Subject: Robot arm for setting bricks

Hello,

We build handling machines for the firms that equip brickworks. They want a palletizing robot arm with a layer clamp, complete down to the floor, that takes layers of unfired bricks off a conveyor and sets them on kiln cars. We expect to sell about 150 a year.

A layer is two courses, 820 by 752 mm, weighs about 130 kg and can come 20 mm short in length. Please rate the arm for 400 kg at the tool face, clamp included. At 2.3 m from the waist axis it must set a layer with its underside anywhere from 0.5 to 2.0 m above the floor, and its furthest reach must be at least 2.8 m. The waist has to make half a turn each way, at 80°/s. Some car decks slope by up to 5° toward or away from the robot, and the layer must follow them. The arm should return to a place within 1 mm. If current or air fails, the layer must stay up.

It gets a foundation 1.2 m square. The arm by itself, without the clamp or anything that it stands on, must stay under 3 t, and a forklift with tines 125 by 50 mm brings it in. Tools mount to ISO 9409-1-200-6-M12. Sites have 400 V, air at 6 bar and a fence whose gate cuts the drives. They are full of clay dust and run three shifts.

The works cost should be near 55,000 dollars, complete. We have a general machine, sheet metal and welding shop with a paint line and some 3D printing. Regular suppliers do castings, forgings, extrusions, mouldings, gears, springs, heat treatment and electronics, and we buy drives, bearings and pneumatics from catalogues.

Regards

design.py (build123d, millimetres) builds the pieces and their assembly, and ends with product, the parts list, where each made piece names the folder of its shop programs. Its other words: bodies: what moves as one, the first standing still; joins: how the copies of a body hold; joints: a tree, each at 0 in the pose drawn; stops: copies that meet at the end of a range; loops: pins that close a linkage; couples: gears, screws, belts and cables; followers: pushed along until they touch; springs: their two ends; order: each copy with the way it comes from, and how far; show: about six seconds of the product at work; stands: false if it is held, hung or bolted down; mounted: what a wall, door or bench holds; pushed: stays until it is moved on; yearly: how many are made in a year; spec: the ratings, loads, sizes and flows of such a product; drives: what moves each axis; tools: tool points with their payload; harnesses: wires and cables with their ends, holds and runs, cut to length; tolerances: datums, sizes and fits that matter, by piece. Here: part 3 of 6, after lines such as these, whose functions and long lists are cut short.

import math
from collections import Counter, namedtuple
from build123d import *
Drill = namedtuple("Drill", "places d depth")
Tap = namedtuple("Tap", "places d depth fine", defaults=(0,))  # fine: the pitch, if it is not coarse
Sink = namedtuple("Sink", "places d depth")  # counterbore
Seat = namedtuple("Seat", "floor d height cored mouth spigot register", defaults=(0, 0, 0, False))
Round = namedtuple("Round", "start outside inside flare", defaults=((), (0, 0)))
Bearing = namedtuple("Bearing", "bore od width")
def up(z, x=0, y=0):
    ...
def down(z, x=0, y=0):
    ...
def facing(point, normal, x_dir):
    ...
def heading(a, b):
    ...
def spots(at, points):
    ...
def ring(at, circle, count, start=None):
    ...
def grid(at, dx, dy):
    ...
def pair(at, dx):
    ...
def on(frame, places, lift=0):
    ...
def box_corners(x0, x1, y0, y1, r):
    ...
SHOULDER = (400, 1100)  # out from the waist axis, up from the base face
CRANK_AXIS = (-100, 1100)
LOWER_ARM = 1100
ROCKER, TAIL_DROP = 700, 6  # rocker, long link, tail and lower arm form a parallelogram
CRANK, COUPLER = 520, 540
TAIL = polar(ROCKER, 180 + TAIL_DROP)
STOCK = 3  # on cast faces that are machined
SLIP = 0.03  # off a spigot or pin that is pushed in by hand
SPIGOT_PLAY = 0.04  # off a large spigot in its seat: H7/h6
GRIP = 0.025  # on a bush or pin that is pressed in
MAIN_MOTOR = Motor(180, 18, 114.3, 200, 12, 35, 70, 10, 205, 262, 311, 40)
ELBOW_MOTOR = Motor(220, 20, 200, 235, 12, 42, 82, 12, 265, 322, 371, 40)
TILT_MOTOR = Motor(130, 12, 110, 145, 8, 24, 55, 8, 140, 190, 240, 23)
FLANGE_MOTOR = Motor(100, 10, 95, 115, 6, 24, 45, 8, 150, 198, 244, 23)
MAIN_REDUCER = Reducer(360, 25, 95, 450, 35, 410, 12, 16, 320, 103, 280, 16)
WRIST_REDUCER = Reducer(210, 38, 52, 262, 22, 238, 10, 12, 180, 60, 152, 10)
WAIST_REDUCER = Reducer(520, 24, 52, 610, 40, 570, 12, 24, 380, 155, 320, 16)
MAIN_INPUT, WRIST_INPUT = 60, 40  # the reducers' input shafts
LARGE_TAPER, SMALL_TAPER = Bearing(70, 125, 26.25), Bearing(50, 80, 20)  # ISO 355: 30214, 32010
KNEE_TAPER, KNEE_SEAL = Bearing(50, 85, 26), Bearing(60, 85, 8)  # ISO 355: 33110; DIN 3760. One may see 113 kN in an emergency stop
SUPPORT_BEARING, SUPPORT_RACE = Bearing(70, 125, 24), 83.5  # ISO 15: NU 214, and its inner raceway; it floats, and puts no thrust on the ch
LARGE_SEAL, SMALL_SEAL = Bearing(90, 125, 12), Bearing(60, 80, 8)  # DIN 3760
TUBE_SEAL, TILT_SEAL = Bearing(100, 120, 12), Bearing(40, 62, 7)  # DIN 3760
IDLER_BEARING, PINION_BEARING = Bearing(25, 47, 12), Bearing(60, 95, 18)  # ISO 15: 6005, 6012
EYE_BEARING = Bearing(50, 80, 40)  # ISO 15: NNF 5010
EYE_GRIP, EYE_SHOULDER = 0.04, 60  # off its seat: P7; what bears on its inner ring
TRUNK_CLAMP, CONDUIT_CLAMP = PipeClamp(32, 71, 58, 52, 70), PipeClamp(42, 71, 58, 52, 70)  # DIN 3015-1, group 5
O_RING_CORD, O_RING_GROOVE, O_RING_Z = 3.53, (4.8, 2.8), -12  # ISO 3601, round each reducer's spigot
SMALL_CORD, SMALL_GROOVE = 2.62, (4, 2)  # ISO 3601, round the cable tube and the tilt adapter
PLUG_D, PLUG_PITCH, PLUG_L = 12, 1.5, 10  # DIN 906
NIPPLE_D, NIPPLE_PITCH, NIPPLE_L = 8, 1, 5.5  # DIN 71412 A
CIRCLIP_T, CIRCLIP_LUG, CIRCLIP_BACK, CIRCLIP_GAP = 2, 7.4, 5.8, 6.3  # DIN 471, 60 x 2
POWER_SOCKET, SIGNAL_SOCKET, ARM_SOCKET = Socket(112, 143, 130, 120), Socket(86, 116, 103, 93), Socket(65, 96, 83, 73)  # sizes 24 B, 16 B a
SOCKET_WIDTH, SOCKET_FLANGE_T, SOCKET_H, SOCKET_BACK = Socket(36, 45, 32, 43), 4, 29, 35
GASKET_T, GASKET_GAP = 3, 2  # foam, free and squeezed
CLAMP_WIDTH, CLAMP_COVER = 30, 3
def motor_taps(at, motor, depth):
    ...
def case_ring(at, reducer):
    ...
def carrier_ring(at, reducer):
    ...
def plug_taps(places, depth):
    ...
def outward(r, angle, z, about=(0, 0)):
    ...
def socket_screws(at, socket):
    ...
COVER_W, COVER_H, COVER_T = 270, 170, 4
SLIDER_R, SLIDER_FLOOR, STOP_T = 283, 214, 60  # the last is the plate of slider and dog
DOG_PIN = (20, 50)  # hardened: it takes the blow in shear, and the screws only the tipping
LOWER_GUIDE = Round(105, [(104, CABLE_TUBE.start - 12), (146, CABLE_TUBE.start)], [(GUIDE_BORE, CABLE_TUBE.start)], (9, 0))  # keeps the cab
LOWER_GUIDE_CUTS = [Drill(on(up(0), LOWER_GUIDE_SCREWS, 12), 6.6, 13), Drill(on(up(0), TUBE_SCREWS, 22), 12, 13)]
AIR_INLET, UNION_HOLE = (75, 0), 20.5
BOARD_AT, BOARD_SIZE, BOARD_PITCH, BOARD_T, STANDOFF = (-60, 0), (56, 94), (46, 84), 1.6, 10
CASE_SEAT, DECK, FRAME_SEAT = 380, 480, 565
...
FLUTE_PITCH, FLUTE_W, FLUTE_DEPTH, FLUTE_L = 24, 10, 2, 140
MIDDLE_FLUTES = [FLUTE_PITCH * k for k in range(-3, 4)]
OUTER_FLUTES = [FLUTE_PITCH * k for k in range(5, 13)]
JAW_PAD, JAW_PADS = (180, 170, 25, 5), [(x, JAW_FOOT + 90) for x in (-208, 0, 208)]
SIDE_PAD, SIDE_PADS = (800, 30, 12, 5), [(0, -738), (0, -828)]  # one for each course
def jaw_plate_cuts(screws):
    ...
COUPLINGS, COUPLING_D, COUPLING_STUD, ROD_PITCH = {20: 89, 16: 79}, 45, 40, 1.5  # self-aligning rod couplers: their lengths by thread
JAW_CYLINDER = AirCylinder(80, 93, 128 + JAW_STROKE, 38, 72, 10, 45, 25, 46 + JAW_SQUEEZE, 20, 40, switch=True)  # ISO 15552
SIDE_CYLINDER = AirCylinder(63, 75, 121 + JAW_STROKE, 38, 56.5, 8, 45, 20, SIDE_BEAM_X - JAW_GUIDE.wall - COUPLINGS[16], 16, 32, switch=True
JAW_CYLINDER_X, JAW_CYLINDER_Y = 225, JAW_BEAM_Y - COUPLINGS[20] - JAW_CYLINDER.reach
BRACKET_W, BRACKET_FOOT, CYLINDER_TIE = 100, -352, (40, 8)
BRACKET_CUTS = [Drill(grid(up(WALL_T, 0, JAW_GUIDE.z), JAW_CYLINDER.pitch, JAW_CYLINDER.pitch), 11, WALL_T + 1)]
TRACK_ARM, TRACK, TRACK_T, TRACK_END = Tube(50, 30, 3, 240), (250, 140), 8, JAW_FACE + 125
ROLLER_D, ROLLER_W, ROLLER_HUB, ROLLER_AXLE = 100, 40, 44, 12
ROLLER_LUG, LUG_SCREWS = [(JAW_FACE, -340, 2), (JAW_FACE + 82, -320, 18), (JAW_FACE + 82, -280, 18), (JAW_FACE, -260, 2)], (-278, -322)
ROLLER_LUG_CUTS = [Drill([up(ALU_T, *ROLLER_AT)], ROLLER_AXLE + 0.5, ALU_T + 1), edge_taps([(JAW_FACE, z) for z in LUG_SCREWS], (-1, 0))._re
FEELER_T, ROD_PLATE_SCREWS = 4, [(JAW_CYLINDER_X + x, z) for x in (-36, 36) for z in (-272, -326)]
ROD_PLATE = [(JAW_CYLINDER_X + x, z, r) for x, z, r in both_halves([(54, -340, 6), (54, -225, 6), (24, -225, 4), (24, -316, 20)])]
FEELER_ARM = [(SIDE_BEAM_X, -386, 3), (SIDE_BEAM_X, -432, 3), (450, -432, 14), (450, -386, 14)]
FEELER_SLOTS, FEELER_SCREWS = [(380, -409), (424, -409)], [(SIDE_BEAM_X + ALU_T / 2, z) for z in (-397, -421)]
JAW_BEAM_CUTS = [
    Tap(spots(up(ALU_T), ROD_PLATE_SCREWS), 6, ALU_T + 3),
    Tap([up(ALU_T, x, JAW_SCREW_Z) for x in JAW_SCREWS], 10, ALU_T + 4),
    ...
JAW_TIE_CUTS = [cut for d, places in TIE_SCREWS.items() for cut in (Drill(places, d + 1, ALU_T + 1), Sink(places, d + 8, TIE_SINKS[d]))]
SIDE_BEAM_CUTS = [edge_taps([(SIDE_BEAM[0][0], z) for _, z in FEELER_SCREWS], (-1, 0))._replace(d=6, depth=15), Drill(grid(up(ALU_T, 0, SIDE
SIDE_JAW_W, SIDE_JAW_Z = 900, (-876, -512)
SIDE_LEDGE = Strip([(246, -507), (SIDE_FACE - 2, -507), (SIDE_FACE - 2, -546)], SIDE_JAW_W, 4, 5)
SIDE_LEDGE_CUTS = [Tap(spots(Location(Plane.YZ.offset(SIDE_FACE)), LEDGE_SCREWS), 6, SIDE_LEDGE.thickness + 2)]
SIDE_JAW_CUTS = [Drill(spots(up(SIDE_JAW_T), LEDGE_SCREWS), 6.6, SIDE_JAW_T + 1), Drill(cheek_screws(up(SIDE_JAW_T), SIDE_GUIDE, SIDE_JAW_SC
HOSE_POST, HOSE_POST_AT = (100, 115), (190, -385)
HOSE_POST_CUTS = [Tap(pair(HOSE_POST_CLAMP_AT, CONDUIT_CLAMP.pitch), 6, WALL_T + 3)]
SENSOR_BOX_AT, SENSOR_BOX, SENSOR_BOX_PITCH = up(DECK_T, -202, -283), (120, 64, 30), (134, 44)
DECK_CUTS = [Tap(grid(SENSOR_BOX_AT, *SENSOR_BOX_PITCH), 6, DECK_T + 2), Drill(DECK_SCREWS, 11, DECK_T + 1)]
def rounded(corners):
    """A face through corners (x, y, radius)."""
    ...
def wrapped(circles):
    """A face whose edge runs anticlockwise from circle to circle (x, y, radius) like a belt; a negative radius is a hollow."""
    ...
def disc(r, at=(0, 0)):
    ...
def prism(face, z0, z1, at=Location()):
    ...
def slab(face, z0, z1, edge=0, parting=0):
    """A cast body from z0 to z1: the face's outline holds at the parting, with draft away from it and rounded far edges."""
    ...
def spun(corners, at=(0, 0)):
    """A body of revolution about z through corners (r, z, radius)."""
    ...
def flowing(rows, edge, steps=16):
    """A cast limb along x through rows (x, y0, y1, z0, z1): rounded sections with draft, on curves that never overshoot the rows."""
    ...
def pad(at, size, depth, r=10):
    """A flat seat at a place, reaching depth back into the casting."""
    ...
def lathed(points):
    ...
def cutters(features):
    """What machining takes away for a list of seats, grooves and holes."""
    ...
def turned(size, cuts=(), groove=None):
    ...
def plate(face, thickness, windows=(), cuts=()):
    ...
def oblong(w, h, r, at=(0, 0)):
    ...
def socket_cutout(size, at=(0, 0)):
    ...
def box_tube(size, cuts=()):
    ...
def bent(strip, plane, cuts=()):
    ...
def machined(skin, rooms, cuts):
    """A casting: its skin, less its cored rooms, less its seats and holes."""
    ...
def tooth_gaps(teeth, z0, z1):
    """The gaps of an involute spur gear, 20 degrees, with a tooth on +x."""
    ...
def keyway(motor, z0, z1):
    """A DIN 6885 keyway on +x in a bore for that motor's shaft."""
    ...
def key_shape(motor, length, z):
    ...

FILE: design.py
def make_cable_guide():
    return turned(CABLE_GUIDE, CABLE_GUIDE_CUTS)


def make_lower_cable_guide():
    return turned(LOWER_GUIDE, LOWER_GUIDE_CUTS)


def make_cable_bung():
    return plate(disc(BUNG.od / 2), BUNG.width, [disc(BUNG.bore / 2)])


def make_centre_gear():
    with BuildPart() as gear:
        add(turned(CENTRE_GEAR, CENTRE_GEAR_CUTS))
        add(tooth_gaps(CENTRE_TEETH, -1, GEAR_W + 1), mode=Mode.SUBTRACT)
    return gear.part


def make_idler_gear():
    with BuildPart() as gear:
        add(turned(IDLER_GEAR))
        add(tooth_gaps(IDLER_TEETH, -1, GEAR_W + 1), mode=Mode.SUBTRACT)
    return gear.part


def make_idler_spacer():
    return turned(IDLER_SPACER)


def make_idler_pin():
    return turned(IDLER_PIN, IDLER_PIN_CUTS)


def make_waist_pinion():
    with BuildPart() as pinion:
        add(turned(WAIST_PINION, groove=CIRCLIP_GROOVE))
        add(tooth_gaps(PINION_TEETH, GEAR_Z - 3, GEAR_Z + GEAR_W + 3), mode=Mode.SUBTRACT)
        add(keyway(MAIN_MOTOR, SLEEVE_TOP - KEYWAY_LENGTH, SLEEVE_TOP), mode=Mode.SUBTRACT)
    return pinion.part


def make_pinion_spacer():
    return turned(PINION_SPACER)


def make_motor_stool():
    return turned(MOTOR_STOOL, MOTOR_STOOL_CUTS)


def make_elbow_drive_shaft():
    top = STOOL_H - SHAFT_GAP
    with BuildPart() as shaft:
        add(turned(DRIVE_SHAFT))
        add(keyway(ELBOW_MOTOR, top - ELBOW_KEYWAY_LENGTH, top), mode=Mode.SUBTRACT)
        add(key_shape(MAIN_MOTOR, KEY_LENGTH, KEY_Z), mode=Mode.SUBTRACT)
    return shaft.part


# ------------------------------------------------------------------ turning frame
def frame_foot():
    with BuildPart() as foot:
        with BuildSketch(Plane(FRAME_PLAN).offset(FRAME_SEAT - 4)):
            Circle(FRAME_FOOT_R)
            add(rounded(box_corners(-500, 500, *FOOT_FLATS, 0)), mode=Mode.INTERSECT)
            with BuildSketch(mode=Mode.SUBTRACT):  # the well in which the crank swings, open to the rear
                Circle(FRAME_WELL_R)
                Rectangle(FRAME_FOOT_R + 10, 2 * FRAME_WELL_R, align=(Align.MAX, Align.CENTER))
                add(rounded(box_corners(-500, 500, -RIGHT_CHEEK_IN, -LEFT_CHEEK_IN, 0)), mode=Mode.INTERSECT)
            add(oblong(400, 400, 30, (PINION_AT[0] - 75, PINION_AT[1])), mode=Mode.SUBTRACT)  # clear of the waist motor
        extrude(amount=FRAME_FOOT_TOP - FRAME_SEAT + 4)
        add([prism(disc(16), 0, 14, at) for at in FOOT_RECESSES], mode=Mode.SUBTRACT)
    return foot.part


def frame_front_wall():
    with BuildPart() as wall:
        for height, middle, side in FRONT_WALL:
            with BuildSketch(Plane(FRAME_PLAN).offset(height)):
                with BuildLine():
                    outer = ThreePointArc((side, -FRONT_WALL_HALF), (middle, 0), (side, FRONT_WALL_HALF))
                    inner = ThreePointArc((side - FRONT_WALL_T, -FRONT_WALL_HALF), (middle - FRONT_WALL_T, 0), (side - FRONT_WALL_T, FRONT_WALL_HALF))
                    Line(outer @ 0, inner @ 0)
                    Line(outer @ 1, inner @ 1)
                make_face()
        loft()
        add(prism(rounded(FRONT_DIP), 300, 500, Rot(0, 90, 0)), mode=Mode.SUBTRACT)
        for at, depth in zip(BUFFERS_AT, (122, 60)):
            add(pad(at, (BUFFER_D, BUFFER_D), depth))
    return wall.part


def frame_skin():
    raw = CHEEK + STOCK
    with BuildPart() as skin:
        add(frame_foot())
        add(slab(rounded(LEFT_WEB), -WEB_OUT, LEFT_WEB_IN, 7))
        add(slab(rounded(RIGHT_WEB), RIGHT_CHEEK_IN, WEB_OUT, 7))
        for pocket in LEFT_POCKETS:
            add(slab(rounded(pocket), -raw, LEFT_POCKET_DEPTH - WEB_OUT, 5, -raw), mode=Mode.SUBTRACT)
        add(slab(disc(LEFT_RING_R, SHOULDER), -raw, LEFT_CHEEK_IN, 8, LEFT_WEB_IN + 4))
        add(slab(disc(RIGHT_RING_R, SHOULDER), RIGHT_CHEEK_IN, raw, 14))
        add(slab(wrapped(ANCHOR_LUG), RIGHT_CHEEK_IN, raw, 5))
        add(slab(wrapped(ANCHOR_LUG), -raw, -RIGHT_CHEEK_IN, 5))
        add(slab(rounded(FRONT_LUG), 4 - CHEEK, LEFT_CHEEK_IN - 3, 5))
        add(slab(rounded(FRONT_LUG), RIGHT_CHEEK_IN, CHEEK - 4, 5))
        add(slab(rounded(ANVIL), LEFT_CHEEK_IN - 12, ANVIL_END))
        add(pad(ROCKER_BUFFER_AT * Pos(-32, 0), (120, BUFFER_D), 56))
        add(spun(ELBOW_BELL, CRANK_AXIS))
        add(pad(BELL_PAD_AT, (44, 44), 26))
        add(prism(rounded(BELL_GUSSET), -GUSSET_T / 2, GUSSET_T / 2, Pos(CRANK_AXIS[0], 0) * Rot(0, -90, 0)))
        add(frame_front_wall())
    return skin.part


def frame_rooms():
    rooms = [spun(BELL_ROOM, CRANK_AXIS), slab(disc(137, SHOULDER), -320, -180), slab(rounded(CABLE_WINDOW), -310, -200)]
    for axis, case_z in MAIN_DRIVES:
        top, r = case_z + MAIN_REDUCER.face + 80, MOTOR_SEAT_D / 2 - STOCK
        rooms.append(spun([(0, top - 108, 0), (r + 0.5, top - 108, 0), (r - 2, top, 0), (0, top, 0)], axis))
    return rooms


def make_turning_frame():
    return machined(frame_skin(), frame_rooms(), [*FRAME_SIDE_HOLDS, *FRAME_FOOT_HOLDS, *FRAME_CUTS, PLUG_PLATE_TAPS])


def make_motor_seat():
    return turned(MOTOR_SEAT, MOTOR_SEAT_CUTS)


def make_elbow_adapter():
    return turned(ELBOW_ADAPTER, ELBOW_ADAPTER_CUTS)

def make_plug_plate():
    return plate(rounded(PLUG_PLATE), COVER_T, [socket_cutout(ARM_SOCKET), *[disc(3.5, p) for p in PLUG_PLATE_SCREWS]], PLUG_PLATE_CUTS)


def make_fork_pocket():
    return box_tube(POCKET, POCKET_CUTS)


def make_pocket_bracket():
    """x runs outward from the pocket's middle."""
    root, half = WEB_OUT + POCKET_T - POCKET_AT[1], POCKET_HEIGHT / 2
    nose = POCKET.w / 2 + 12
    side = rounded([(root, -half, 1), (nose - 50, -half, 8), (nose, 50 - half, 8), (nose, half - 50, 8), (nose - 50, half, 8), (root, half, 1)])
    return plate(side, POCKET_T, [oblong(POCKET.w + 0.4, POCKET.h + 0.4, 2 * POCKET.wall), oblong(*BRACKET_WINDOW, 8, (BRACKET_WINDOW_X, 0))], POCKET_BRACKET_CUTS)


def make_cable_grommet():
    return plate(oblong(*(size + GROMMET_GRIP for size in BRACKET_WINDOW), 8), GROMMET_T, [disc(GROMMET_BORE / 2)])


def make_pocket_foot():
    return plate(oblong(POCKET_FOOT_W, POCKET_HEIGHT, 4), POCKET_T, [disc(9, p) for p in POCKET_SCREWS])


def make_support_cap():
    return machined(spun(SUPPORT_SKIN), [spun(SUPPORT_ROOM)], SUPPORT_HOLDS + SUPPORT_CUTS)


def make_shoulder_pin():
    return turned(SHOULDER_PIN, SHOULDER_PIN_CUTS)


def make_shoulder_end_cap():
    return turned(SHOULDER_CAP, SHOULDER_CAP_CUTS)


def make_shoulder_spacer():
    return turned(SHOULDER_SPACER)


# ------------------------------------------------------------------ lower arm
def lower_arm_skin():
    with BuildPart() as skin:
        add(flowing(ARM_ROWS, 16))
        add(slab(disc(ARM_HUB_R), ARM_HUB_FACE - STOCK, STOCK - ARM_HUB_FACE, 14))
        add(slab(disc(EAR_R, (LOWER_ARM, 0)), -EAR_FACE - STOCK, EAR_FACE + STOCK, 8))
        add(spun(ARM_DISC))
        for dog in STOP_DOGS:
            add(slab(rounded(dog), 98, SHOULDER_CASE_Z - 3, 3))
        add([Rot(0, 0, a) * Rot(90, 0, 0) * prism(rounded(DISC_RIB), -DISC_RIB_T / 2, DISC_RIB_T / 2) for a in DISC_RIB_ANGLES])
        for at in [PLATE_AT, *HATCHES]:
            add(pad(at, (PLATE_SIZE[0] + 8, PLATE_SIZE[1] + 8), 18))
    return skin.part


def lower_arm_rooms():
    with BuildPart() as room:
        add(flowing(ARM_ROOM, 14))
        add(slab(disc(ARM_HUB_R - ARM_WALL), -68, 68, 14))
        add(prism(disc(ARM_BOSS_R), -100, -40), mode=Mode.SUBTRACT)
        add(slab(disc(57), -140, -20))
        for at in [PLATE_AT, *HATCHES]:
            add(prism(disc(CORE_HOLE / 2), -50, 30, at))
    with BuildPart() as fork:
        add(prism(oblong(260, 2 * EAR_IN, 25, (FORK_FLOOR + 130, 0)), -125, 125, Rot(90, 0, 0)))
        add(slab(disc(43, (LOWER_ARM, 0)), -230, 230))
    return [room.part, fork.part]


def make_lower_arm():
    return machined(lower_arm_skin(), lower_arm_rooms(), ARM_HOLDS + ARM_CUTS + ARM_GREASE_CUTS)


def make_grease_disc():
    return turned(GREASE_DISC)


def make_arm_cover():
    with BuildPart() as cover:
        with BuildSketch():
            RectangleRounded(*PLATE_SIZE, 6)
            with GridLocations(*PLATE_PITCH, 2, 2):
                Circle(3.5, mode=Mode.SUBTRACT)
        extrude(amount=PLATE_T)
    return cover.part


def make_elbow_trunnion():
    return turned(TRUNNION, TRUNNION_CUTS)


# ------------------------------------------------------------------ rear linkage
def eye(r, x, z0, z1):
    return slab(disc(r, (x, 0)), z0 - STOCK, z1 + STOCK, 4, (z0 + z1) / 2)


def eye_core(bearing, x, z0, z1):
    return slab(disc(bearing.od / 2 - 4.5, (x, 0)), z0 - 40, z1 + 40, parting=(z0 + z1) / 2)


def rocker_skin():
    with BuildPart() as skin:
        add(flowing(ROCKER_ROWS, 10))
        add(eye(ROCKER_HUB_R, 0, *ROCKER_HUB))
        add(ROCKER_HORN_AT * slab(rounded(ROCKER_HORN), -ROCKER_HORN_T / 2, ROCKER_HORN_T / 2, 2))
        add(eye(KNEE_R, ROCKER, *ROCKER_EYE))
    return skin.part


def rocker_rooms():
    return [eye_core(LARGE_TAPER, 0, *ROCKER_HUB), eye_core(KNEE_TAPER, ROCKER, *ROCKER_EYE)]


def make_rocker():
    return machined(rocker_skin(), rocker_rooms(), ROCKER_HOLDS + ROCKER_CUTS + ROCKER_HOLES)


def coupler_skin():
    with BuildPart() as skin:
        add(slab(wrapped(COUPLER_BAR), -COUPLER_BAR_W / 2, COUPLER_BAR_W / 2, 10))
        add(eye(KNEE_R, 0, -EYE_W / 2, EYE_W / 2))
        add(eye(EYE_R, COUPLER, -BARREL_W / 2, BARREL_W / 2))
    return skin.part


def coupler_rooms():
    return [eye_core(KNEE_TAPER, 0, -EYE_W / 2, EYE_W / 2), eye_core(SMALL_TAPER, COUPLER, -BARREL_W / 2, BARREL_W / 2)]


def make_coupler():
    return machined(coupler_skin(), coupler_rooms(), COUPLER_HOLDS + COUPLER_CUTS + COUPLER_HOLES)


def crank_skin():
    with BuildPart() as skin:
        add(slab(wrapped(CRANK_ARM), *CRANK_WEB, 6, CRANK_PARTING))
        add(slab(wrapped(CRANK_POCKET), CRANK_WEB[0] - 1, CRANK_WEB[0] + CRANK_POCKET_DEPTH, 8), mode=Mode.SUBTRACT)
        add(prism(disc(178), 199, 240), mode=Mode.SUBTRACT)
        add(spun(CRANK_DISC))
        add(slab(disc(EYE_R, (CRANK, 0)), CRANK_BOSS, CRANK_WEB[1] + 1, 4, CRANK_PARTING))
    return skin.part


def crank_rooms():
    return [slab(disc(26, (CRANK, 0)), CRANK_BOSS - 35, CRANK_WEB[1] + 35, parting=CRANK_PARTING)]


def make_crank():
    return machined(crank_skin(), crank_rooms(), [*CRANK_HOLDS, *CRANK_CUTS, CRANK_PLUG_TAPS])


def long_link_bar():
    (*knee, knee_r), (*corner, corner_r) = KNEE_BLOCK[:2]
    block_front = Rot(0, 0, heading(knee, corner) - math.degrees(math.acos((knee_r - corner_r) / math.dist(knee, corner)))) * Rot(90, 0, 0)
    side, widest = LINK_HALF - 1, LINK_HALF + KNEE_BLEND - STOCK
    flank = rounded(box_corners(knee_r - STOCK, 2 * LOWER_ARM, side, 2 * widest, KNEE_BLEND))
    with BuildPart() as bar:
        add(slab(rounded(LINK_BAR), -widest, widest))
        add([prism(flank, -LOWER_ARM, LOWER_ARM, block_front * Rot(turn, 0, 0)) for turn in (0, 180)], mode=Mode.SUBTRACT)
        fillet(bar.edges().filter_by(Axis.Y).sort_by(Axis.X)[-3:-1], 6)
    return bar.part


def long_link_skin():
    with BuildPart() as skin:
        add(long_link_bar())
        add(slab(wrapped(KNEE_BLOCK), -KNEE_FACE - 2, KNEE_FACE + 2, 8))
        add(eye(EYE_R, LOWER_ARM, -LINK_HALF, LINK_HALF))
    return skin.part


def long_link_rooms():
    with BuildPart() as room:
        add(slab(rounded(LINK_ROOM), LINK_WALL - LINK_HALF, LINK_HALF - LINK_WALL, 6))
        add(slab(rounded(KNEE_SLOT), -KNEE_FORK, KNEE_FORK, 10))
        add(slab(rounded([(50, 60, 14), (112, 60, 14), (158, 165, 14), (50, 222, 14)]), 1 - KNEE_FORK, KNEE_FORK - 1, 10))
        add(slab(disc(26), -170, 170))
        for x, y in LINK_VENTS:
            add(prism(disc(24), 0, 90, facing((x, y, 0), (0, 1, 0), (1, 0, 0))))
    return [room.part, eye_core(SMALL_TAPER, LOWER_ARM, -LINK_HALF, LINK_HALF)]


def make_long_link():
    return machined(long_link_skin(), long_link_rooms(), LINK_HOLDS + LINK_CUTS + LINK_HOLES)


def make_crank_pin():
    (d, shoulder), (radius, depth, width, ramp) = CRANK_PIN_SIZE.outside[0], CRANK_PIN_RELIEF
    with BuildPart() as pin:
        add(turned(CRANK_PIN_SIZE, link_pin_cuts(CRANK_PIN_SIZE)))
        with BuildSketch(Plane.XZ), Locations((d / 2, shoulder)):
            Polygon((0, 0), (-depth, 0), (-depth, depth / math.tan(math.radians(ramp)) - width), (0, -width), align=None)
        revolve(axis=Axis.Z, mode=Mode.SUBTRACT)
        fillet(pin.edges().filter_by_position(Axis.Z, shoulder - depth, shoulder + depth).sort_by(SortBy.LENGTH)[0], radius)
    return pin.part


def make_knee_pin():
    return turned(KNEE_PIN, link_pin_cuts(KNEE_PIN))


def make_tail_pin():
    return turned(TAIL_PIN, link_pin_cuts(TAIL_PIN))


def make_long_sleeve():
    return turned(LONG_SLEEVE)


def make_short_sleeve():
    return turned(SHORT_SLEEVE)


def make_end_cap():
    return turned(END_CAP)


# ------------------------------------------------------------------ balancers
def make_balancer_tube():
    with BuildPart() as tube:
        with BuildSketch(Plane.XY.offset(BALANCER_END)):
            Circle(BALANCER_D / 2)
            Circle(BALANCER_D / 2 - BALANCER_WALL, mode=Mode.SUBTRACT)
        extrude(amount=BALANCER_TOP - HEAD_FLANGE_T - BALANCER_END)
    return tube.part


def make_balancer_flange():
    return plate(oblong(HEAD_W, HEAD_W, 24), HEAD_FLANGE_T, [disc(BALANCER_D / 2 - BALANCER_WALL)], HEAD_FLANGE_CUTS)


def make_balancer_head():
    return plate(oblong(HEAD_W, HEAD_W, 24), HEAD_T, cuts=HEAD_PLATE_CUTS)


def lug_eye(r, reach, foot):
    return plate(wrapped([(0, 0, r), (3 - foot / 2, 3 - reach, 3), (foot / 2 - 3, 3 - reach, 3)]), EYE_BEARING.width, cuts=EYE_CUTS)


def make_head_eye():
    return lug_eye(*HEAD_EYE)


def make_rod_eye():
    return lug_eye(*ROD_EYE)


def make_balancer_foot():
    return turned(BALANCER_FOOT, BALANCER_FOOT_CUTS)


def round_bar(d, length, cuts=()):
    with BuildPart() as bar:
        with BuildSketch():
            Circle(d / 2)
        extrude(amount=length)
        if cuts:
            add(cutters(cuts), mode=Mode.SUBTRACT)
    return bar.part


def make_balancer_rod():
    return round_bar(BALANCER_ROD_D, BALANCER_ROD_L, BALANCER_ROD_CUTS)


def make_spring_plate():
    return turned(PISTON, groove=PISTON_GROOVE)


def coil_spring(size):
    with BuildPart() as spring:
        with BuildSketch():
            Circle(size.outer / 2)
            Circle(size.outer / 2 - size.wire, mode=Mode.SUBTRACT)
        extrude(amount=size.fitted)
    return spring.part


def make_outer_spring():
    return coil_spring(OUTER_SPRING)


def make_inner_spring():
    return coil_spring(INNER_SPRING)


def make_spring_guide():
    return plate(disc(SPRING_GUIDE.od / 2), SPRING_GUIDE.width, [disc(SPRING_GUIDE.bore / 2)], SPRING_GUIDE_CUTS)


def make_cable_saddle():
    return plate(rounded(box_corners(-SADDLE_W / 2, SADDLE_W / 2, 60, SADDLE_TOP, 2)), SADDLE_T, [disc(BALANCER_D / 2 + 0.1)], SADDLE_CUTS)


def make_anchor_pin():
    return turned(ANCHOR_PIN)


# ------------------------------------------------------------------ forearm
def forearm_nose():
    with BuildPart() as nose:
        add(flowing(NOSE_ROWS, 12))
        add(slab(rounded(NOSE_SIDE), WRIST_CHEEK_Z[0], -WRIST_CHEEK_Z[0]), mode=Mode.INTERSECT)
    return nose.part


def forearm_skin():
    with BuildPart() as skin:
        add(slab(wrapped(FOREARM_SIDE), -BEAM_HALF, BEAM_HALF, 10))
        add(eye(HUB_R, 0, -HUB_FACE, HUB_FACE))
        add(forearm_nose())
        add(slab(wrapped(WRIST_CHEEK), *WRIST_CHEEK_Z, 6))
        add(pad(VALVE_PAD_AT, VALVE_PAD, 16))
        add(pad(TOP_COVER_AT, (TOP_COVER[0] + 4, TOP_COVER[1] + 4), 14))
        for at in WRIST_PADS_AT:
            add(pad(at * Pos(-16, 0), (72, 40), 32, 6))
    return skin.part


def forearm_rooms():
    with BuildPart() as room:
        add(slab(rounded(FOREARM_ROOM), BEAM_WALL - BEAM_HALF, BEAM_HALF - BEAM_WALL, 10))
        add(flowing(NOSE_ROOM, 10, 8))
        for x0, x1 in CABLE_SLOTS:
            add(slab(rounded(box_corners(x0, x1, 250, 400, 24)), -CABLE_SLOT_W / 2, CABLE_SLOT_W / 2, 20))
        add(slab(oblong(70, 140, 24, (DRAIN_AT, 150)), -30, 30, 20))
        add(pad(VALVE_PAD_AT * up(30), (200, 70), 80, 25))
        add(slab(disc(CORE_HOLE / 2, tuple(SIDE_COVER_AT.position)[:2]), 60, 140))
    with BuildPart() as slot:
        add(slab(rounded(TAIL_SLOT), -TAIL_SLOT_HALF, TAIL_SLOT_HALF, 8))
        add(slab(disc(26, TAIL), -140, 140))
    return [room.part, slot.part, eye_core(LARGE_TAPER, 0, -HUB_FACE, HUB_FACE)]


def make_forearm():
    return machined(forearm_skin(), forearm_rooms(), FOREARM_HOLDS + FOREARM_CUTS)


def make_forearm_cover():
    return plate(oblong(*TOP_COVER, 8), PLATE_T, [disc(3.5, p) for p in TOP_COVER_SCREWS])


HOOP_CUTS = [Drill(spots(down(0), HOOP_SCREWS), 6.6, HOOP.thickness + 1)]
MAST_CUTS = [Drill(spots(down(0), MAST_SCREWS), 9, MAST.thickness + 1), Tap(pair(MAST_CLAMP_AT, CONDUIT_CLAMP.pitch), 6, MAST.thickness + 3)]


def make_hose_hoop():
    return bent(HOOP, Plane.XZ, HOOP_CUTS)


def make_forearm_bracket():
    return bent(ARM_BRACKET, Plane.XZ, ARM_BRACKET_CUTS)


def make_hose_mast():
    return bent(MAST, Plane.YZ, MAST_CUTS)

def make_valve_plate():
    return plate(rounded(VALVE_PLATE), VALVE_PLATE_T, cuts=[Drill(grid(up(VALVE_PLATE_T), *VALVE_PAD_PITCH), 9, VALVE_PLATE_T), *VALVE_PLATE_CUTS])


# ------------------------------------------------------------------ wrist
def wrist_skin():
    with BuildPart() as skin:
        add(slab(rounded(WRIST_BOX), -WRIST_BOX_HALF, WRIST_BOX_HALF, 7))
        add(slab(rounded(box_corners(-200, 200, -130, 50, 20)), BARREL_Z[1] + STOCK, 140, 3, 140), mode=Mode.SUBTRACT)  # step under the motor adapter
        add(slab(disc(BARREL_R), BARREL_Z[0], BARREL_Z[1] + STOCK, 8))
        add(prism(disc(WRIST_RING_R), FLANGE_CASE_Y - WRIST_RING_TOP, STOCK, FLANGE_CASE_AT))
        split(bisect_by=Plane.XY.offset(WRIST_RING_FLAT), keep=Keep.BOTTOM)
        add(pad(WRIST_COVER_AT, WRIST_COVER, 16, 6))
        add(pad(BARREL_PAD_AT, BARREL_PAD, 12))
        add(slab(rounded(WRIST_LUG), -172, -115, 3))
        add(HOUSING_CLAMP_AT * slab(oblong(60, 40, 8), -55, 0, 3, -55))
    return skin.part


def wrist_rooms():
    with BuildPart() as room:
        add(slab(rounded(WRIST_ROOM), -107, 107, 8))
        add(prism(disc(101.5), -60, 30, FLANGE_CASE_AT))
        add(pad(WRIST_COVER_AT * up(25), WRIST_WINDOW, 70, 15))
        add(slab(disc(44, (0, FLANGE_MOTOR_Y)), 90, 165))
    return [room.part, spun(BARREL_ROOM)]


def make_wrist_housing():
    return machined(wrist_skin(), wrist_rooms(), [*WRIST_SIDE_HOLDS, *WRIST_FOOT_HOLDS, *WRIST_CUTS, WRIST_PLUG_TAPS])


def make_wrist_gasket():
    return plate(oblong(*WRIST_COVER, 6), GASKET_T, [oblong(*WRIST_WINDOW, 15), *[p * disc(3.5) for p in grid(up(0), *WRIST_COVER_PITCH)]])


def make_wrist_cover():
    with BuildPart() as cover:
        with BuildSketch():
            RectangleRounded(*WRIST_COVER, 6)
            with GridLocations(*WRIST_COVER_PITCH, 2, 2):
                Circle(3.5, mode=Mode.SUBTRACT)
            with Locations(AIR_OUTLET):
                Circle(UNION_HOLE / 2, mode=Mode.SUBTRACT)
        extrude(amount=COVER_T)
    return cover.part


def make_tilt_adapter():
    return turned(TILT_ADAPTER, TILT_ADAPTER_CUTS, ADAPTER_GROOVE)


def make_tool_flange():
    return turned(TOOL_FLANGE, TOOL_FLANGE_CUTS)


# ------------------------------------------------------------------ brick clamp
LIFTING_TAPS = grid(up(WALL_T), *POST_PITCH)  # for lifting eyes; screws keep grit out of them and of the posts
TOP_PLATE_CUTS = [
    Tap(LIFTING_TAPS, 16, WALL_T + 5),
    Drill(ring(up(WALL_T), TOOL_CIRCLE, TOOL_SCREWS), 13.5, WALL_T + 1),
    Drill([up(WALL_T, TOOL_CIRCLE / 2)], TOOL_DOWEL + 0.2, WALL_T + 1),
    Drill([p for at in CHECK_VALVES for p in pair(up(WALL_T, *at), CHECK_VALVE_PITCH)], 6.6, WALL_T + 1),
]


def make_tool_spacer():
    return turned(TOOL_SPACER, TOOL_SPACER_CUTS)


def make_clamp_top_plate():
    return plate(oblong(*TOP_PLATE, 15), WALL_T, [disc(TOOL_PILOT / 2 + 0.15), oblong(70, 220, 20, (180, 0)), oblong(70, 220, 20, (-180, 0))], TOP_PLATE_CUTS)


def make_clamp_post():
    return box_tube(POST)


def make_clamp_deck():
    access = [disc(14, tuple(p.position)[:2]) for p in ring(up(0), TOOL_CIRCLE, TOOL_SCREWS)]  # for the tool screws
    return plate(oblong(*DECK_SIZE, 15), DECK_T, [*map(rounded, DECK_WINDOWS), *access], DECK_CUTS)


def make_cylinder_bracket():
    side = rounded(box_corners(-BRACKET_W / 2, BRACKET_W / 2, BRACKET_FOOT, DECK_Z, 3))
    return plate(side, WALL_T, [disc(JAW_CYLINDER.collar / 2 + 0.5, (0, JAW_GUIDE.z))], BRACKET_CUTS)


def make_cylinder_tie():
    return plate(oblong(CYLINDER_TIE[0], 2 * JAW_CYLINDER_Y, 2), CYLINDER_TIE[1])


def make_cross_wall():
    return plate(rounded(CROSS_WALL), ALU_T, cuts=CROSS_WALL_HOLDS + CROSS_WALL_CUTS)


def make_long_wall():
    return plate(rounded(LONG_WALL), ALU_T, [rounded(LONG_WALL_WINDOW)], LONG_WALL_HOLDS + LONG_WALL_HOLES + LONG_WALL_CUTS)


def cheek_plate(cheek, side):
    return plate(rounded([(side * x, z, r) for x, z, r in cheek.outline]), ALU_T, cuts=cheek_holds(cheek, side) + cheek_cuts(cheek, side))


def make_right_jaw_cheek():
    return cheek_plate(JAW_CHEEK, 1)


def make_left_jaw_cheek():
    return cheek_plate(JAW_CHEEK, -1)


def make_right_side_cheek():
    return cheek_plate(SIDE_CHEEK, 1)


def make_left_side_cheek():
    return cheek_plate(SIDE_CHEEK, -1)


def make_jaw_beam():
    return plate(rounded(JAW_BEAM), ALU_T, cuts=JAW_BEAM_CUTS)


def make_jaw_tie():
    return plate(oblong(*JAW_TIE, 5, (0, JAW_TIE_Z)), ALU_T, cuts=JAW_TIE_CUTS)


def jaw_plate(corners, screws, flutes):
    with BuildPart() as jaw:
        add(plate(rounded(corners), ALU_T, cuts=jaw_plate_cuts(screws)))
        with BuildSketch(Plane.XY.offset(ALU_T)):
            with Locations(*[(x, JAW_FOOT) for x in flutes]):
                SlotOverall(2 * FLUTE_L, FLUTE_W, rotation=90)
        extrude(amount=-FLUTE_DEPTH, mode=Mode.SUBTRACT)
    return jaw.part


def make_middle_jaw_plate():
    return jaw_plate(MIDDLE_JAW, MIDDLE_JAW_SCREWS, MIDDLE_FLUTES)


def make_right_jaw_plate():
    return jaw_plate(OUTER_JAW, OUTER_JAW_SCREWS, OUTER_FLUTES)


def make_left_jaw_plate():
    with BuildPart() as jaw:
        mirror(make_right_jaw_plate(), about=Plane.YZ)
    return jaw.part


def make_jaw_pad():
    return plate(oblong(*JAW_PAD[:2], JAW_PAD[3]), JAW_PAD[2])


def make_side_beam():
    windows = [disc(SIDE_CYLINDER.collar / 2 + 0.5, (0, SIDE_GUIDE.z)), *[oblong(44, 48, 5, (side * (SIDE_GUIDE.wall + 17), SIDE_GUIDE.z)) for side in (1, -1)]]  # for the cylinder, and the ends of the rails
    return plate(rounded(SIDE_BEAM), ALU_T, windows, SIDE_BEAM_CUTS)


def make_side_jaw():
    return plate(rounded(box_corners(-SIDE_JAW_W / 2, SIDE_JAW_W / 2, *SIDE_JAW_Z, 3)), SIDE_JAW_T, cuts=SIDE_JAW_CUTS)


def make_side_ledge():
    return bent(SIDE_LEDGE, Plane.XZ, SIDE_LEDGE_CUTS)


def make_side_pad():
    return plate(oblong(*SIDE_PAD[:2], SIDE_PAD[3]), SIDE_PAD[2])


def make_rod_plate():
    return plate(rounded(ROD_PLATE), FEELER_T, [disc(3.5, p) for p in ROD_PLATE_SCREWS])


def make_feeler_arm():
    return plate(rounded(FEELER_ARM), FEELER_T, [*[oblong(30, 20, 8, p) for p in FEELER_SLOTS], *[disc(3.5, p) for p in FEELER_SCREWS]])


def make_track_arm():
    return box_tube(TRACK_ARM)


def make_roller_track():
    return plate(oblong(*TRACK, 5), TRACK_T)


def make_roller_lug():
    return plate(rounded(ROLLER_LUG), ALU_T, cuts=ROLLER_LUG_CUTS)


def make_hose_post():
    return plate(oblong(*HOSE_POST, 3, (0, HOSE_POST[1] / 2)), WALL_T, cuts=HOSE_POST_CUTS)


# ------------------------------------------------------------------ standard parts and bought units
HEAD = {3: (5.5, 2.5), 4: (7, 3), 5: (8.5, 4), 6: (10, 5), 8: (13, 6), 10: (16, 8), 12: (18, 10), 16: (24, 14), 20: (30, 17)}  # ISO 4762: head, key
NUT = {12: (18, 10.8), 16: (24, 14.8), 20: (30, 18)}  # ISO 4032: across flats, height
WASHER, WASHER_SCREW_L = Bearing(10, 20, 2), 40  # ISO 10644: captive under the heads that bear on aluminium
RUN = 0.06  # between the fixed and the moving part of a unit
FITTING_D, FITTING_H = 17, 20  # push-in fittings
ROLLER_LEAN, BALL_TRACK = 15, {PINION_BEARING: 10}


def rod(d, z0, z1, at=Location()):
    return prism(disc(d / 2), z0, z1, at)


def sided(sides, flats, z0, z1):
    with BuildPart() as bar:
        with BuildSketch(Plane.XY.offset(z0)):
            RegularPolygon(flats / 2, sides, major_radius=False, rotation=180 / sides)
        extrude(amount=z1 - z0)
    return bar.part


def unit(bodies, hollows=()):
    with BuildPart() as piece:
        for body in bodies:
            add(body)
        for hollow in hollows:
            add(hollow, mode=Mode.SUBTRACT)
    return piece.part


def cap_screw(d, length):
    head, key = HEAD[d]
    outline = [(0, -length), (0.42 * d, -length), (d / 2, 0.08 * d - length), (d / 2, 0), (head / 2, 0), (head / 2, 0.9 * d), (head / 2 - 0.1 * d, d), (0, d)]
    return unit([lathed(outline)], [sided(6, key, 0.45 * d, d)])


def nut(d):
    return unit([sided(6, NUT[d][0], 0, NUT[d][1]).rotate(Axis.Z, 30)], [rod(d, 0, NUT[d][1])])


def dowel(d, length):
    return turned(Round(0, [(d, length)]))  # m6, tight in its reamed hole, but drawn at its nominal size


def diamond_pin(d, length):
    """Its upper half is relieved along x, toward the round dowel or the spigot."""
    with BuildPart() as pin:
        add(dowel(d + GRIP, length / 2))
        with BuildSketch(Plane.XY.offset(length / 2)):
            Circle((d - SLIP) / 2)
            Polygon((3 * d / 8, 0), (0, 3 * d / 4), (-3 * d / 8, 0), (0, -3 * d / 4), align=None, mode=Mode.INTERSECT)
        extrude(amount=length / 2)
    return pin.part


def plain_ring(bore, od, width):
    return unit([rod(od, 0, width)], [rod(bore, 0, width)])


def bush(size):
    return plain_ring(size.bore + RUN, size.od + 2 * GRIP, size.width)


def raceway(size, z, side):
    """The radius of a taper bearing's outer (1) or inner (-1) raceway, or of its rollers' axes (0)."""
    lean = math.radians(ROLLER_LEAN)
    return (size.bore + size.od) / 4 + (z - size.width / 2) * math.tan(lean) + side * 0.1 * (size.od - size.bore) / math.cos(lean)


def taper_cup(size):
    top = 0.8 * size.width
    return lathed([(raceway(size, 0, 1) + RUN / 2, 0), (size.od / 2 - 1, 0), (size.od / 2, 1), (size.od / 2, top), (raceway(size, top, 1) + RUN / 2, top)])


def taper_cone(size):
    r, w = size.bore / 2, size.width
    rollers = [(raceway(size, f * w, side), f * w) for f, side in ((0.1, -1), (0.26, -1), (0.16, 1), (0.72, 1), (0.82, -1))]  # as the ring that they sweep
    rib = raceway(size, w, -0.4)
    return lathed([(r, 0.1 * w), *rollers, (rib, 0.84 * w), (rib, w), (r + 1, w), (r, w - 1)])


def ball_ring(size, outer):
    parting = round(size.bore + 0.32 * (size.od - size.bore))
    track = parting + BALL_TRACK.get(size, 0), 0.3 * size.width, 0.7 * size.width
    if outer:
        return unit([plain_ring(parting + RUN, size.od, size.width)], [rod(track[0] + RUN, track[1] - RUN, track[2] + RUN)])
    return unit([rod(parting, 0, size.width), rod(*track)], [rod(size.bore, 0, size.width)])


def eye_ring(outer):
    """A sealed full-complement roller bearing; its rollers are drawn with the inner ring."""
    bore, od, width = EYE_BEARING
    if outer:
        return unit([rod(od, 0.5, width - 0.5)], [rod(EYE_SHOULDER + 3 + RUN, 0, width), rod(od - 9 + RUN, 5 - RUN, width - 5 + RUN)])
    return unit([rod(EYE_SHOULDER + 3, 0, width), rod(od - 9, 5, width - 5)], [rod(bore, 0, width)])


def support_ring(outer):
    """A cylindrical roller bearing; its rollers are drawn with the outer ring, whose ribs keep them."""
    bore, od, width = SUPPORT_BEARING
    if outer:
        return unit([plain_ring(od - 16, od, width), up(4) * plain_ring(SUPPORT_RACE + RUN, od, width - 8)])
    return plain_ring(bore, SUPPORT_RACE, width)


def lip_seal(size):
    """DIN 3760 A: the air side lies on z = 0."""
    r, room, w = size.bore / 2, (size.od - size.bore) / 2, size.width
    case = [(0.93, 0), (1, 0.1), (1, 0.9), (0.93, 1), (0.72, 1), (0.72, 0.28)]
    lip = [(0.3, 0.28), (0.36, 0.88), (0.23, 0.95), (0, 0.72), (0.2, 0.28), (0.22, 0)]
    return lathed([(r + a * room, b * w) for a, b in case] + [(r + a * w, b * w) for a, b in lip])


def buffer(d, height):
    return unit([spun([(0, 0, 0), (d / 2, 0, 0), (0.42 * d, height, 4), (0, height, 0)]), rod(10, -20, 0)])


def screw_plug():
    return unit([rod(PLUG_D, -PLUG_L, 0)], [sided(6, 6, -5, 0)])


def grease_nipple():
    head = lathed([(0, 3), (3, 3), (2.45, 4.4), (2.45, 5.8), (3.25, 6.8), (3.25, 7.9), (1.6, 10.5), (0, 10.5)])
    return unit([rod(NIPPLE_D, -NIPPLE_L, 0), sided(6, 9, 0, 3), head], [rod(2.5, -NIPPLE_L, 3)])


def circlip():
    r, lug = CIRCLIP_GROOVE.d / 2, 5
    with BuildPart() as clip:
        with BuildSketch():
            with Locations((0, 0.2 * CIRCLIP_BACK)):
                Circle(r + 0.8 * CIRCLIP_BACK)
            Rectangle(CIRCLIP_GAP + 2 * lug, r + CIRCLIP_LUG, align=(Align.CENTER, Align.MAX))
            Circle(r + CIRCLIP_LUG, mode=Mode.INTERSECT)
            Circle(r, mode=Mode.SUBTRACT)
            Rectangle(CIRCLIP_GAP, 2 * r, align=(Align.CENTER, Align.MAX), mode=Mode.SUBTRACT)
            with Locations((0, -r - CIRCLIP_LUG / 2)), GridLocations(CIRCLIP_GAP + lug, 0, 2, 1):
                Circle(1.25, mode=Mode.SUBTRACT)
        extrude(amount=CIRCLIP_T)
    return clip.part


def parallel_key():
    with BuildPart() as key:
        with BuildSketch():
            SlotOverall(KEY_LENGTH, MAIN_MOTOR.key)
        extrude(amount=KEY_HEIGHT)
        chamfer(key.edges().filter_by(Plane.XY), 0.5)
    return key.part


def standoff():
    return unit([sided(6, 5.5, 0, STANDOFF), rod(3, -COVER_T, 0)], [rod(3, STANDOFF - 6, STANDOFF)])


def washer_screw():
    return unit([cap_screw(WASHER.bore, WASHER_SCREW_L), rod(WASHER.od, -WASHER.width, 0)])


def roller_core(grow=0):
    return [rod(20 + grow, 0, ROLLER_HUB), rod(30 + grow, 8 - grow, ROLLER_HUB - 8 + grow)]


def roller_hub():
    return unit(roller_core(), [rod(ROLLER_AXLE + 0.1, 0, ROLLER_HUB)])


def roller_wheel():
    z0, z1 = ((ROLLER_HUB + side * ROLLER_W) / 2 for side in (-1, 1))
    return unit([spun([(0, z0, 0), (ROLLER_D / 2, z0, 4), (ROLLER_D / 2, z1, 4), (0, z1, 0)])], roller_core(RUN))


def rail_bar(length, play=0):
    w, waist = RAIL_W / 2 + play, RAIL_WAIST / 2 + play
    with BuildPart() as bar:
        with BuildSketch(Plane.YZ):
            Polygon((0, 0), (w, 0), (w, 8 + play), (waist, 10 + play), (waist, 12 - play), (w, 14 - play), (w, RAIL_H - 1 + play), (w - 1, RAIL_H + play), (0, RAIL_H + play), align=None)
            mirror(about=Plane.YZ)
        extrude(amount=length / 2, both=True)
    return bar.part


def profile_rail(guide):
    hole, head, sink = RAIL_HOLE
    places = rail_screws(up(RAIL_H), guide)
    return unit([rail_bar(guide.length)], [cutters([Drill(places, hole, RAIL_H)]), cutters([Sink(places, head, sink)])])  # without the caps over its screws


CARRIAGE_TAPS = Tap(grid(up(CARRIAGE_Z[1]), *CARRIAGE_PITCH), 5, 6.5)


def carriage():
    low, top = CARRIAGE_Z
    bodies = [prism(oblong(CARRIAGE_BLOCK, CARRIAGE_W, 0), low, top), prism(oblong(CARRIAGE_L, CARRIAGE_W - 1.5, 1), low, top - 1.3)]
    return unit(bodies, [rail_bar(CARRIAGE_L, RUN / 2), cutters([CARRIAGE_TAPS])])


def coupling_tap(c):
    return Tap([down(0)], c.thread, c.stud + 3, ROD_PITCH)


def rod_coupler(c):
    length, flats = COUPLINGS[c.thread], NUT[c.thread][0]
    bodies = [sided(6, flats, 0, c.thread / 2), rod(flats - 1, 0, 42), rod(COUPLING_D, 42, length - 10), sided(6, 38, length - 10, length), rod(c.thread, length, length + COUPLING_STUD)]
    return unit(bodies, [cutters([coupling_tap(c)])])  # its ball joint is not drawn


# A servo motor: its flange lies on z = 0, its shaft points to -z.
def rotor_core(m):
    return 0.56 * m.square, m.flange + 16, m.case - 16


def motor_flats(m):
    """Across its eight-sided body, which clears the heads of the screws in its flange."""
    return min(m.square - 2, m.circle - 1.5 * m.screw - 4)


def power_socket(m):
    return facing((32, (m.square + m.plug) / 2 + 5.5, (m.case + m.brake) / 2), (1, 0, 0), (0, 1, 0))


def encoder_socket(m):
    return facing((32, 0.4 * m.square + 17, (m.brake + m.encoder) / 2), (1, 0, 0), (0, 1, 0))


def angled_socket(mouth, d):
    return [pad(mouth * Pos(-6, 0, -16), (d + 16, d + 4), 32, 4), rod(d, -16, 0, mouth)]


def motor_stator(m):
    core, z0, z1 = rotor_core(m)
    bodies = [prism(oblong(m.square, m.square, m.screw), 0, m.flange), rod(m.pilot - SLIP, -3, 0), sided(8, motor_flats(m), m.flange, m.case)]
    return unit(bodies, [rod(m.shaft + RUN, -3, m.case), rod(core + 1.6, z0 - RUN, z1 + RUN), [rod(1.125 * m.screw, 0, m.flange, p) for p in ring(up(0), m.circle, 4)]])


def motor_rotor(m):
    key = key_shape(m, m.shaft_length - 25, -m.shaft_length / 2 - 2)
    return unit([rod(m.shaft, -m.shaft_length, m.brake + 20), rod(*rotor_core(m)), rod(0.66 * m.square, m.case + 8, m.case + 16), rod(0.4 * m.square, m.brake + 14, m.brake + 16), key])

def motor_brake(m):
    bodies = [sided(8, motor_flats(m) - 3, m.case, m.brake), *angled_socket(power_socket(m), m.plug)]
    bodies += [rod(0.045 * m.square, -1, 0.03 * m.square, p) for p in ring(up(m.brake), 0.9 * m.square, 4)]  # heads of the tie screws
    return unit(bodies, [rod(m.shaft + 2, m.case, m.brake), rod(0.7 * m.square, m.case + 7.7, m.case + 16.3)])


def motor_encoder(m):
    cap = spun([(0, m.brake, 0), (0.42 * m.square, m.brake, 0), (0.4 * m.square, m.encoder, 8), (0, m.encoder, 0)])
    return unit([cap, *angled_socket(encoder_socket(m), 17)], [rod(0.6 * m.square, m.brake, m.encoder - 12)])


# A cycloidal reducer with its main bearings: the case's flange lies on z = 0, the carrier's face looks to +z.
CASE_LID, COLLAR_W, CARRIER_THREAD = 12, 12, 1.8  # the last in screw diameters
WAIST_BORE, WAIST_INPUT = 104, 170
TUBE_LAND_D, TUBE_LAND_L = TUBE_SEAL.bore + 0.3, 20  # in the waist's carrier, for the cable tube's O-ring
BEVEL_AXIS, BEVEL_END = FLANGE_CASE_Y - FLANGE_MOTOR_Y, -42
BEVEL_HEAD = (96, -55, 42)  # its width, and its two ends along the input
BEVEL_SEAL_AT = facing((0, BEVEL_HEAD[2], BEVEL_AXIS), (0, -1, 0), (1, 0, 0))


def carrier_body(r, grow=0):
    floor = CASE_LID - r.nose
    return [rod(r.carrier - SPIGOT_PLAY + grow, floor - grow / 2, r.face), rod((r.body + r.carrier) / 2 + grow, floor - grow / 2, r.back - 12 + grow / 2)]


def drain_at(r):
    return outward(r.flange / 2, 180, r.thick / 2)


WAIST_PORTS = [drain_at(WAIST_REDUCER)]
FLANGE_PORTS = [drain_at(WRIST_REDUCER), outward(BEVEL_HEAD[0] / 2, 0, BEVEL_AXIS)]  # it is filled behind the wrist's cover


def port_taps(ports):
    return plug_taps(ports, PLUG_L + 4)


def reducer_case(r, input_d, ports=()):
    bodies = [turned(Round(-r.nose, [(r.body - SPIGOT_PLAY, 0), (r.flange, r.thick), (r.body, r.back)]))]
    groove = up(O_RING_Z - O_RING_GROOVE[0] / 2) * plain_ring(r.body - 2 * O_RING_GROOVE[1], r.body + 2, O_RING_GROOVE[0])
    holes = [rod(r.screw + 1.5, 0, r.thick, p) for p in case_ring(up(0), r)]
    drains = cutters([port_taps(ports), Drill(ports, 8, (r.flange - r.carrier) / 2)])
    return unit(bodies, [groove, *carrier_body(r, 2 * RUN), rod(input_d + RUN, -r.nose, 0), holes, *drains])


def o_ring(r):
    return Solid.make_torus(r.body / 2 - O_RING_GROOVE[1] + O_RING_CORD / 2, O_RING_CORD / 2)


def small_o_ring(groove):
    return Solid.make_torus((groove.d + SMALL_CORD) / 2, SMALL_CORD / 2)


def carrier_taps(r):
    return Tap(carrier_ring(up(r.face), r), r.carrier_screw, round(CARRIER_THREAD * r.carrier_screw))


def reducer_carrier(r, *bores):
    return unit(carrier_body(r), [*bores, cutters([carrier_taps(r)])])


def collar(d, z0, grow=0):
    """The bearing that locates a reducer's input shaft."""
    return rod(d + 16 + grow, z0 - grow, z0 + COLLAR_W + grow)


def input_sleeve(d, z0, z1, collar_z, motor):
    """A reducer's input shaft, bored and keyed for its motor: drawn where the motor's flange is z = 0."""
    floor = -motor.shaft_length - 6
    return unit([rod(d, z0, z1), collar(d, collar_z)], [rod(motor.shaft + SLIP, floor, z1), keyway(motor, floor, z1)])


CARRIER_MOTOR_TAPS = motor_taps(up(MAIN_REDUCER.face), MAIN_MOTOR, 24)
CARRIER_ADAPTER_TAPS = CARRIER_MOTOR_TAPS._replace(places=on(up(MOTOR_FACE), ELBOW_ADAPTER_SCREWS, -ELBOW_ADAPTER_FLOOR))


def main_reducer_carrier(taps):
    return reducer_carrier(MAIN_REDUCER, cutters([taps]), rod(MAIN_INPUT + RUN, -MAIN_REDUCER.nose, MAIN_REDUCER.face), collar(MAIN_INPUT, 0, RUN), rod(SMALL_SEAL.od, MAIN_REDUCER.face - SMALL_SEAL.width, MAIN_REDUCER.face))


def main_reducer_input():
    return input_sleeve(MAIN_INPUT, 3 - MOTOR_FACE - MAIN_REDUCER.nose, -REDUCER_WALL, -MOTOR_FACE, MAIN_MOTOR)


def waist_reducer_case():
    pin_hole = rod(DOG_PIN[0] + 2 * SLIP, -DOG_PIN[1] / 2 - 2, 0, up(WAIST_REDUCER.thick, SLIDER_R))
    return unit([reducer_case(WAIST_REDUCER, WAIST_INPUT, WAIST_PORTS)], [pin_hole])


def waist_reducer_carrier():
    land_z = WAIST_REDUCER.face - TUBE_LAND_L
    land = cutters([Seat(up(land_z), TUBE_LAND_D, TUBE_LAND_L, mouth=TUBE_LAND_L)])
    return reducer_carrier(WAIST_REDUCER, rod(WAIST_BORE, 0, land_z), land, rod(WAIST_INPUT + RUN, -WAIST_REDUCER.nose, 20 + RUN))


WAIST_INPUT_TAPS = Tap(on(up(-17), CENTRE_GEAR_SCREWS), 8, 16)


def waist_reducer_input():
    foot = CASE_SEAT - 20 - GEAR_Z
    return unit([rod(WAIST_INPUT, foot, 0), rod(CENTRE_GEAR.inside[0][0] - SLIP, 0, 10)], [rod(WAIST_BORE, foot, 10), cutters([WAIST_INPUT_TAPS])])


def tilt_reducer_carrier():
    return reducer_carrier(WRIST_REDUCER, rod(WRIST_INPUT + RUN, -WRIST_REDUCER.nose, 0), collar(WRIST_INPUT, -COLLAR_W, RUN))


def tilt_reducer_input():
    end = TILT_CASE_Z - BARREL_Z[1] - ADAPTER_H
    return input_sleeve(WRIST_INPUT, end, -SHAFT_GAP, end, TILT_MOTOR)


def flange_reducer_case():
    head = prism(rounded(box_corners(-BEVEL_HEAD[0] / 2, BEVEL_HEAD[0] / 2, *BEVEL_HEAD[1:], 14)), BEVEL_AXIS - 42, -WRIST_REDUCER.nose)
    across = facing((0, 0, BEVEL_AXIS), (0, 1, 0), (1, 0, 0))
    bores = [rod(WRIST_INPUT - 0.8, BEVEL_AXIS, 0), rod(WRIST_INPUT + RUN, BEVEL_END, 60, across), across * collar(WRIST_INPUT, BEVEL_END, RUN), rod(REDUCER_PIN[0], 0, WRIST_REDUCER.thick, REDUCER_PIN_AT)]
    drain, fill = FLANGE_PORTS
    return unit([reducer_case(WRIST_REDUCER, WRIST_INPUT, [drain]), head], [*bores, rod(TILT_SEAL.od, 0, TILT_SEAL.width, BEVEL_SEAL_AT), *cutters([port_taps([fill]), Drill([fill], 8, 30)])])


def flange_reducer_carrier():
    return unit([reducer_carrier(WRIST_REDUCER), rod(WRIST_INPUT - 1, BEVEL_AXIS + WRIST_INPUT / 2 + 0.5, 0)])


def flange_reducer_input():
    end = BEVEL_END - FLANGE_MOTOR_AT.position.Z
    stub = [rod(JAW_COUPLING.bore + GRIP, end, JAW_COUPLING_Z + JAW_COUPLING_HUB), key_shape(FLANGE_MOTOR, JAW_COUPLING_HUB - 2, JAW_COUPLING_Z + JAW_COUPLING_HUB / 2)]
    return unit([rod(WRIST_INPUT, end, JAW_COUPLING_Z), collar(WRIST_INPUT, end), *stub])


def jaw_coupling():
    bore, od, length = JAW_COUPLING
    seams = [up(z) * plain_ring(od - 6, od + 1, 2) for z in (JAW_COUPLING_HUB, length - JAW_COUPLING_HUB - 2)]
    bores = [rod(bore, 0, length), rod(bore + SLIP, JAW_COUPLING_HUB, length), keyway(FLANGE_MOTOR, 0, length)]
    return unit([rod(od, 0, length)], [*bores, seams])  # its two keyed hubs and its spider are drawn as one


def pipe_clamp(size):
    top = size.height + CLAMP_COVER
    block = prism(oblong(size.length, CLAMP_WIDTH, 4), 0, top)
    return unit([block], [rod(size.bore, -CLAMP_WIDTH, CLAMP_WIDTH, up(size.height / 2) * Rot(90, 0, 0)), [rod(6.6, 0, top, p) for p in pair(up(0), size.pitch)]])


def bulkhead_socket(size):
    w = SOCKET_WIDTH
    bodies = [prism(oblong(size.flange, w.flange, 5), 0, SOCKET_FLANGE_T), prism(oblong(size.body, w.body, 5), 0, SOCKET_H), prism(oblong(size.cutout - 2, w.cutout - 2, 3), -SOCKET_BACK, 0)]
    return unit(bodies, [prism(oblong(size.cutout - 1, w.cutout - 1, 3), 14, SOCKET_H), [rod(4.5, 0, SOCKET_FLANGE_T, p) for p in socket_screws(up(0), size)]])


HOOD_H, GLAND_D, GLAND_L = 72, 36, 30  # size 10 B, high, with an M32 gland in its end
GLAND_MOUTH = facing((ARM_SOCKET.body / 2 + GLAND_L, 0, 50), (1, 0, 0), (0, 1, 0))


def arm_plug():
    gland = [GLAND_MOUTH * sided(6, GLAND_D, z, z + 8).rotate(Axis.Z, 30) for z in (-GLAND_L - 2, -14)]
    levers = [prism(oblong(16, SOCKET_WIDTH.body + 6, 2, (x, 0)), -18, 16) for x in (-19, 19)]
    hood = slab(oblong(ARM_SOCKET.body, SOCKET_WIDTH.body, 7), 0, HOOD_H, 3)
    return unit([hood, rod(GLAND_D - 2, -GLAND_L, 0, GLAND_MOUTH), gland, levers], [prism(oblong(ARM_SOCKET.body, SOCKET_WIDTH.body, 0), -SOCKET_H, 0)])


def fittings(mouths):
    return [rod(FITTING_D, -FITTING_H - 1, 0, mouth) for mouth in mouths]


def air_inlet():
    return unit([sided(6, 24, 0, 6), rod(FITTING_D, 6, 22), rod(20, -SOCKET_BACK, 0)], [rod(7, -SOCKET_BACK, 22)])


OUTLET_MOUTH = facing((42, 0, 20), (1, 0, 0), (0, 1, 0))


def air_outlet():
    return unit([sided(6, 24, 0, 6), rod(19, 6, 48), rod(20, -12, 0), rod(FITTING_D, -42, 0, OUTLET_MOUTH)], [rod(11, 34, 48)])


def panel_nut():
    return unit([sided(6, 24, 0, 6)], [rod(20, 0, 6)])


FOOT_T = 5
VALVE_OUTLETS = [up(VALVES_SIZE[2] + FITTING_H, x, 25) for x in (-66, -30, 6, 42)]
VALVE_INLET = facing((VALVES_SIZE[0] / 2 + FITTING_H, -5, 32), (1, 0, 0), (0, 1, 0))
VALVE_SOCKET = facing((-10, -VALVES_SIZE[1] / 2 - 12, 32), (0, -1, 0), (1, 0, 0))
JUNCTION_SOCKETS = [facing((JUNCTION_SIZE[0] / 2 + 12, y, z), (1, 0, 0), (0, 1, 0)) for y, z in ((-20, 45), (20, 32), (20, 85))]
REGULATOR_PORTS = [Rot(0, 0, a) * facing((REGULATOR_SIZE[0] / 2 + FITTING_H, 0, z), (1, 0, 0), (0, 1, 0)) for a, z in ((0, 28), (0, 54), (90, 32))]  # in, on to the wrist, to the valves
SENSOR_SOCKETS = {name: up(SENSOR_BOX[2] + 12, 28 * x, 16 * y) for name, x, y in (
    ("trunk", 0.5, -1), ("front", 0.5, 1), ("rear", -1.5, -1), ("right", -0.5, 1), ("left", -1.5, 1), ("jaw pressure", 1.5, 1), ("side pressure", 1.5, -1),
)}
GAUGE_PORT, GAUGE_THREAD = up(CHECK_VALVE[2]), (10, 8, 1)  # behind the check valve, in the line that shuts the jaws: diameter, length, pitch
PRESSURE_SOCKET = up(58)
CHECK_INLETS = [facing((x, CHECK_VALVE[1] / 2 + FITTING_H, 58), (0, 1, 0), (1, 0, 0)) for x in (-16, 16)]
CHECK_OUTLETS = [[facing((x, -CHECK_VALVE[1] / 2 - FITTING_H, z), (0, -1, 0), (1, 0, 0)) for x in (16, -16) for z in rows] for rows in ((11, 29, 47, 65), (24, 56))]  # to the main jaws, to the side jaws
CHECK_VALVE_TAPS = [Tap(pair(down(0), CHECK_VALVE_PITCH), 6, 14), Tap([GAUGE_PORT], GAUGE_THREAD[0], GAUGE_THREAD[1] + 3, GAUGE_THREAD[2])]


def footed_box(size, pitch, extras):
    foot = prism(oblong(pitch[0] + 16, size[1], 4), 0, FOOT_T)
    return unit([foot, *extras], [[rod(6.6, 0, FOOT_T, p) for p in grid(up(0), *pitch)]])
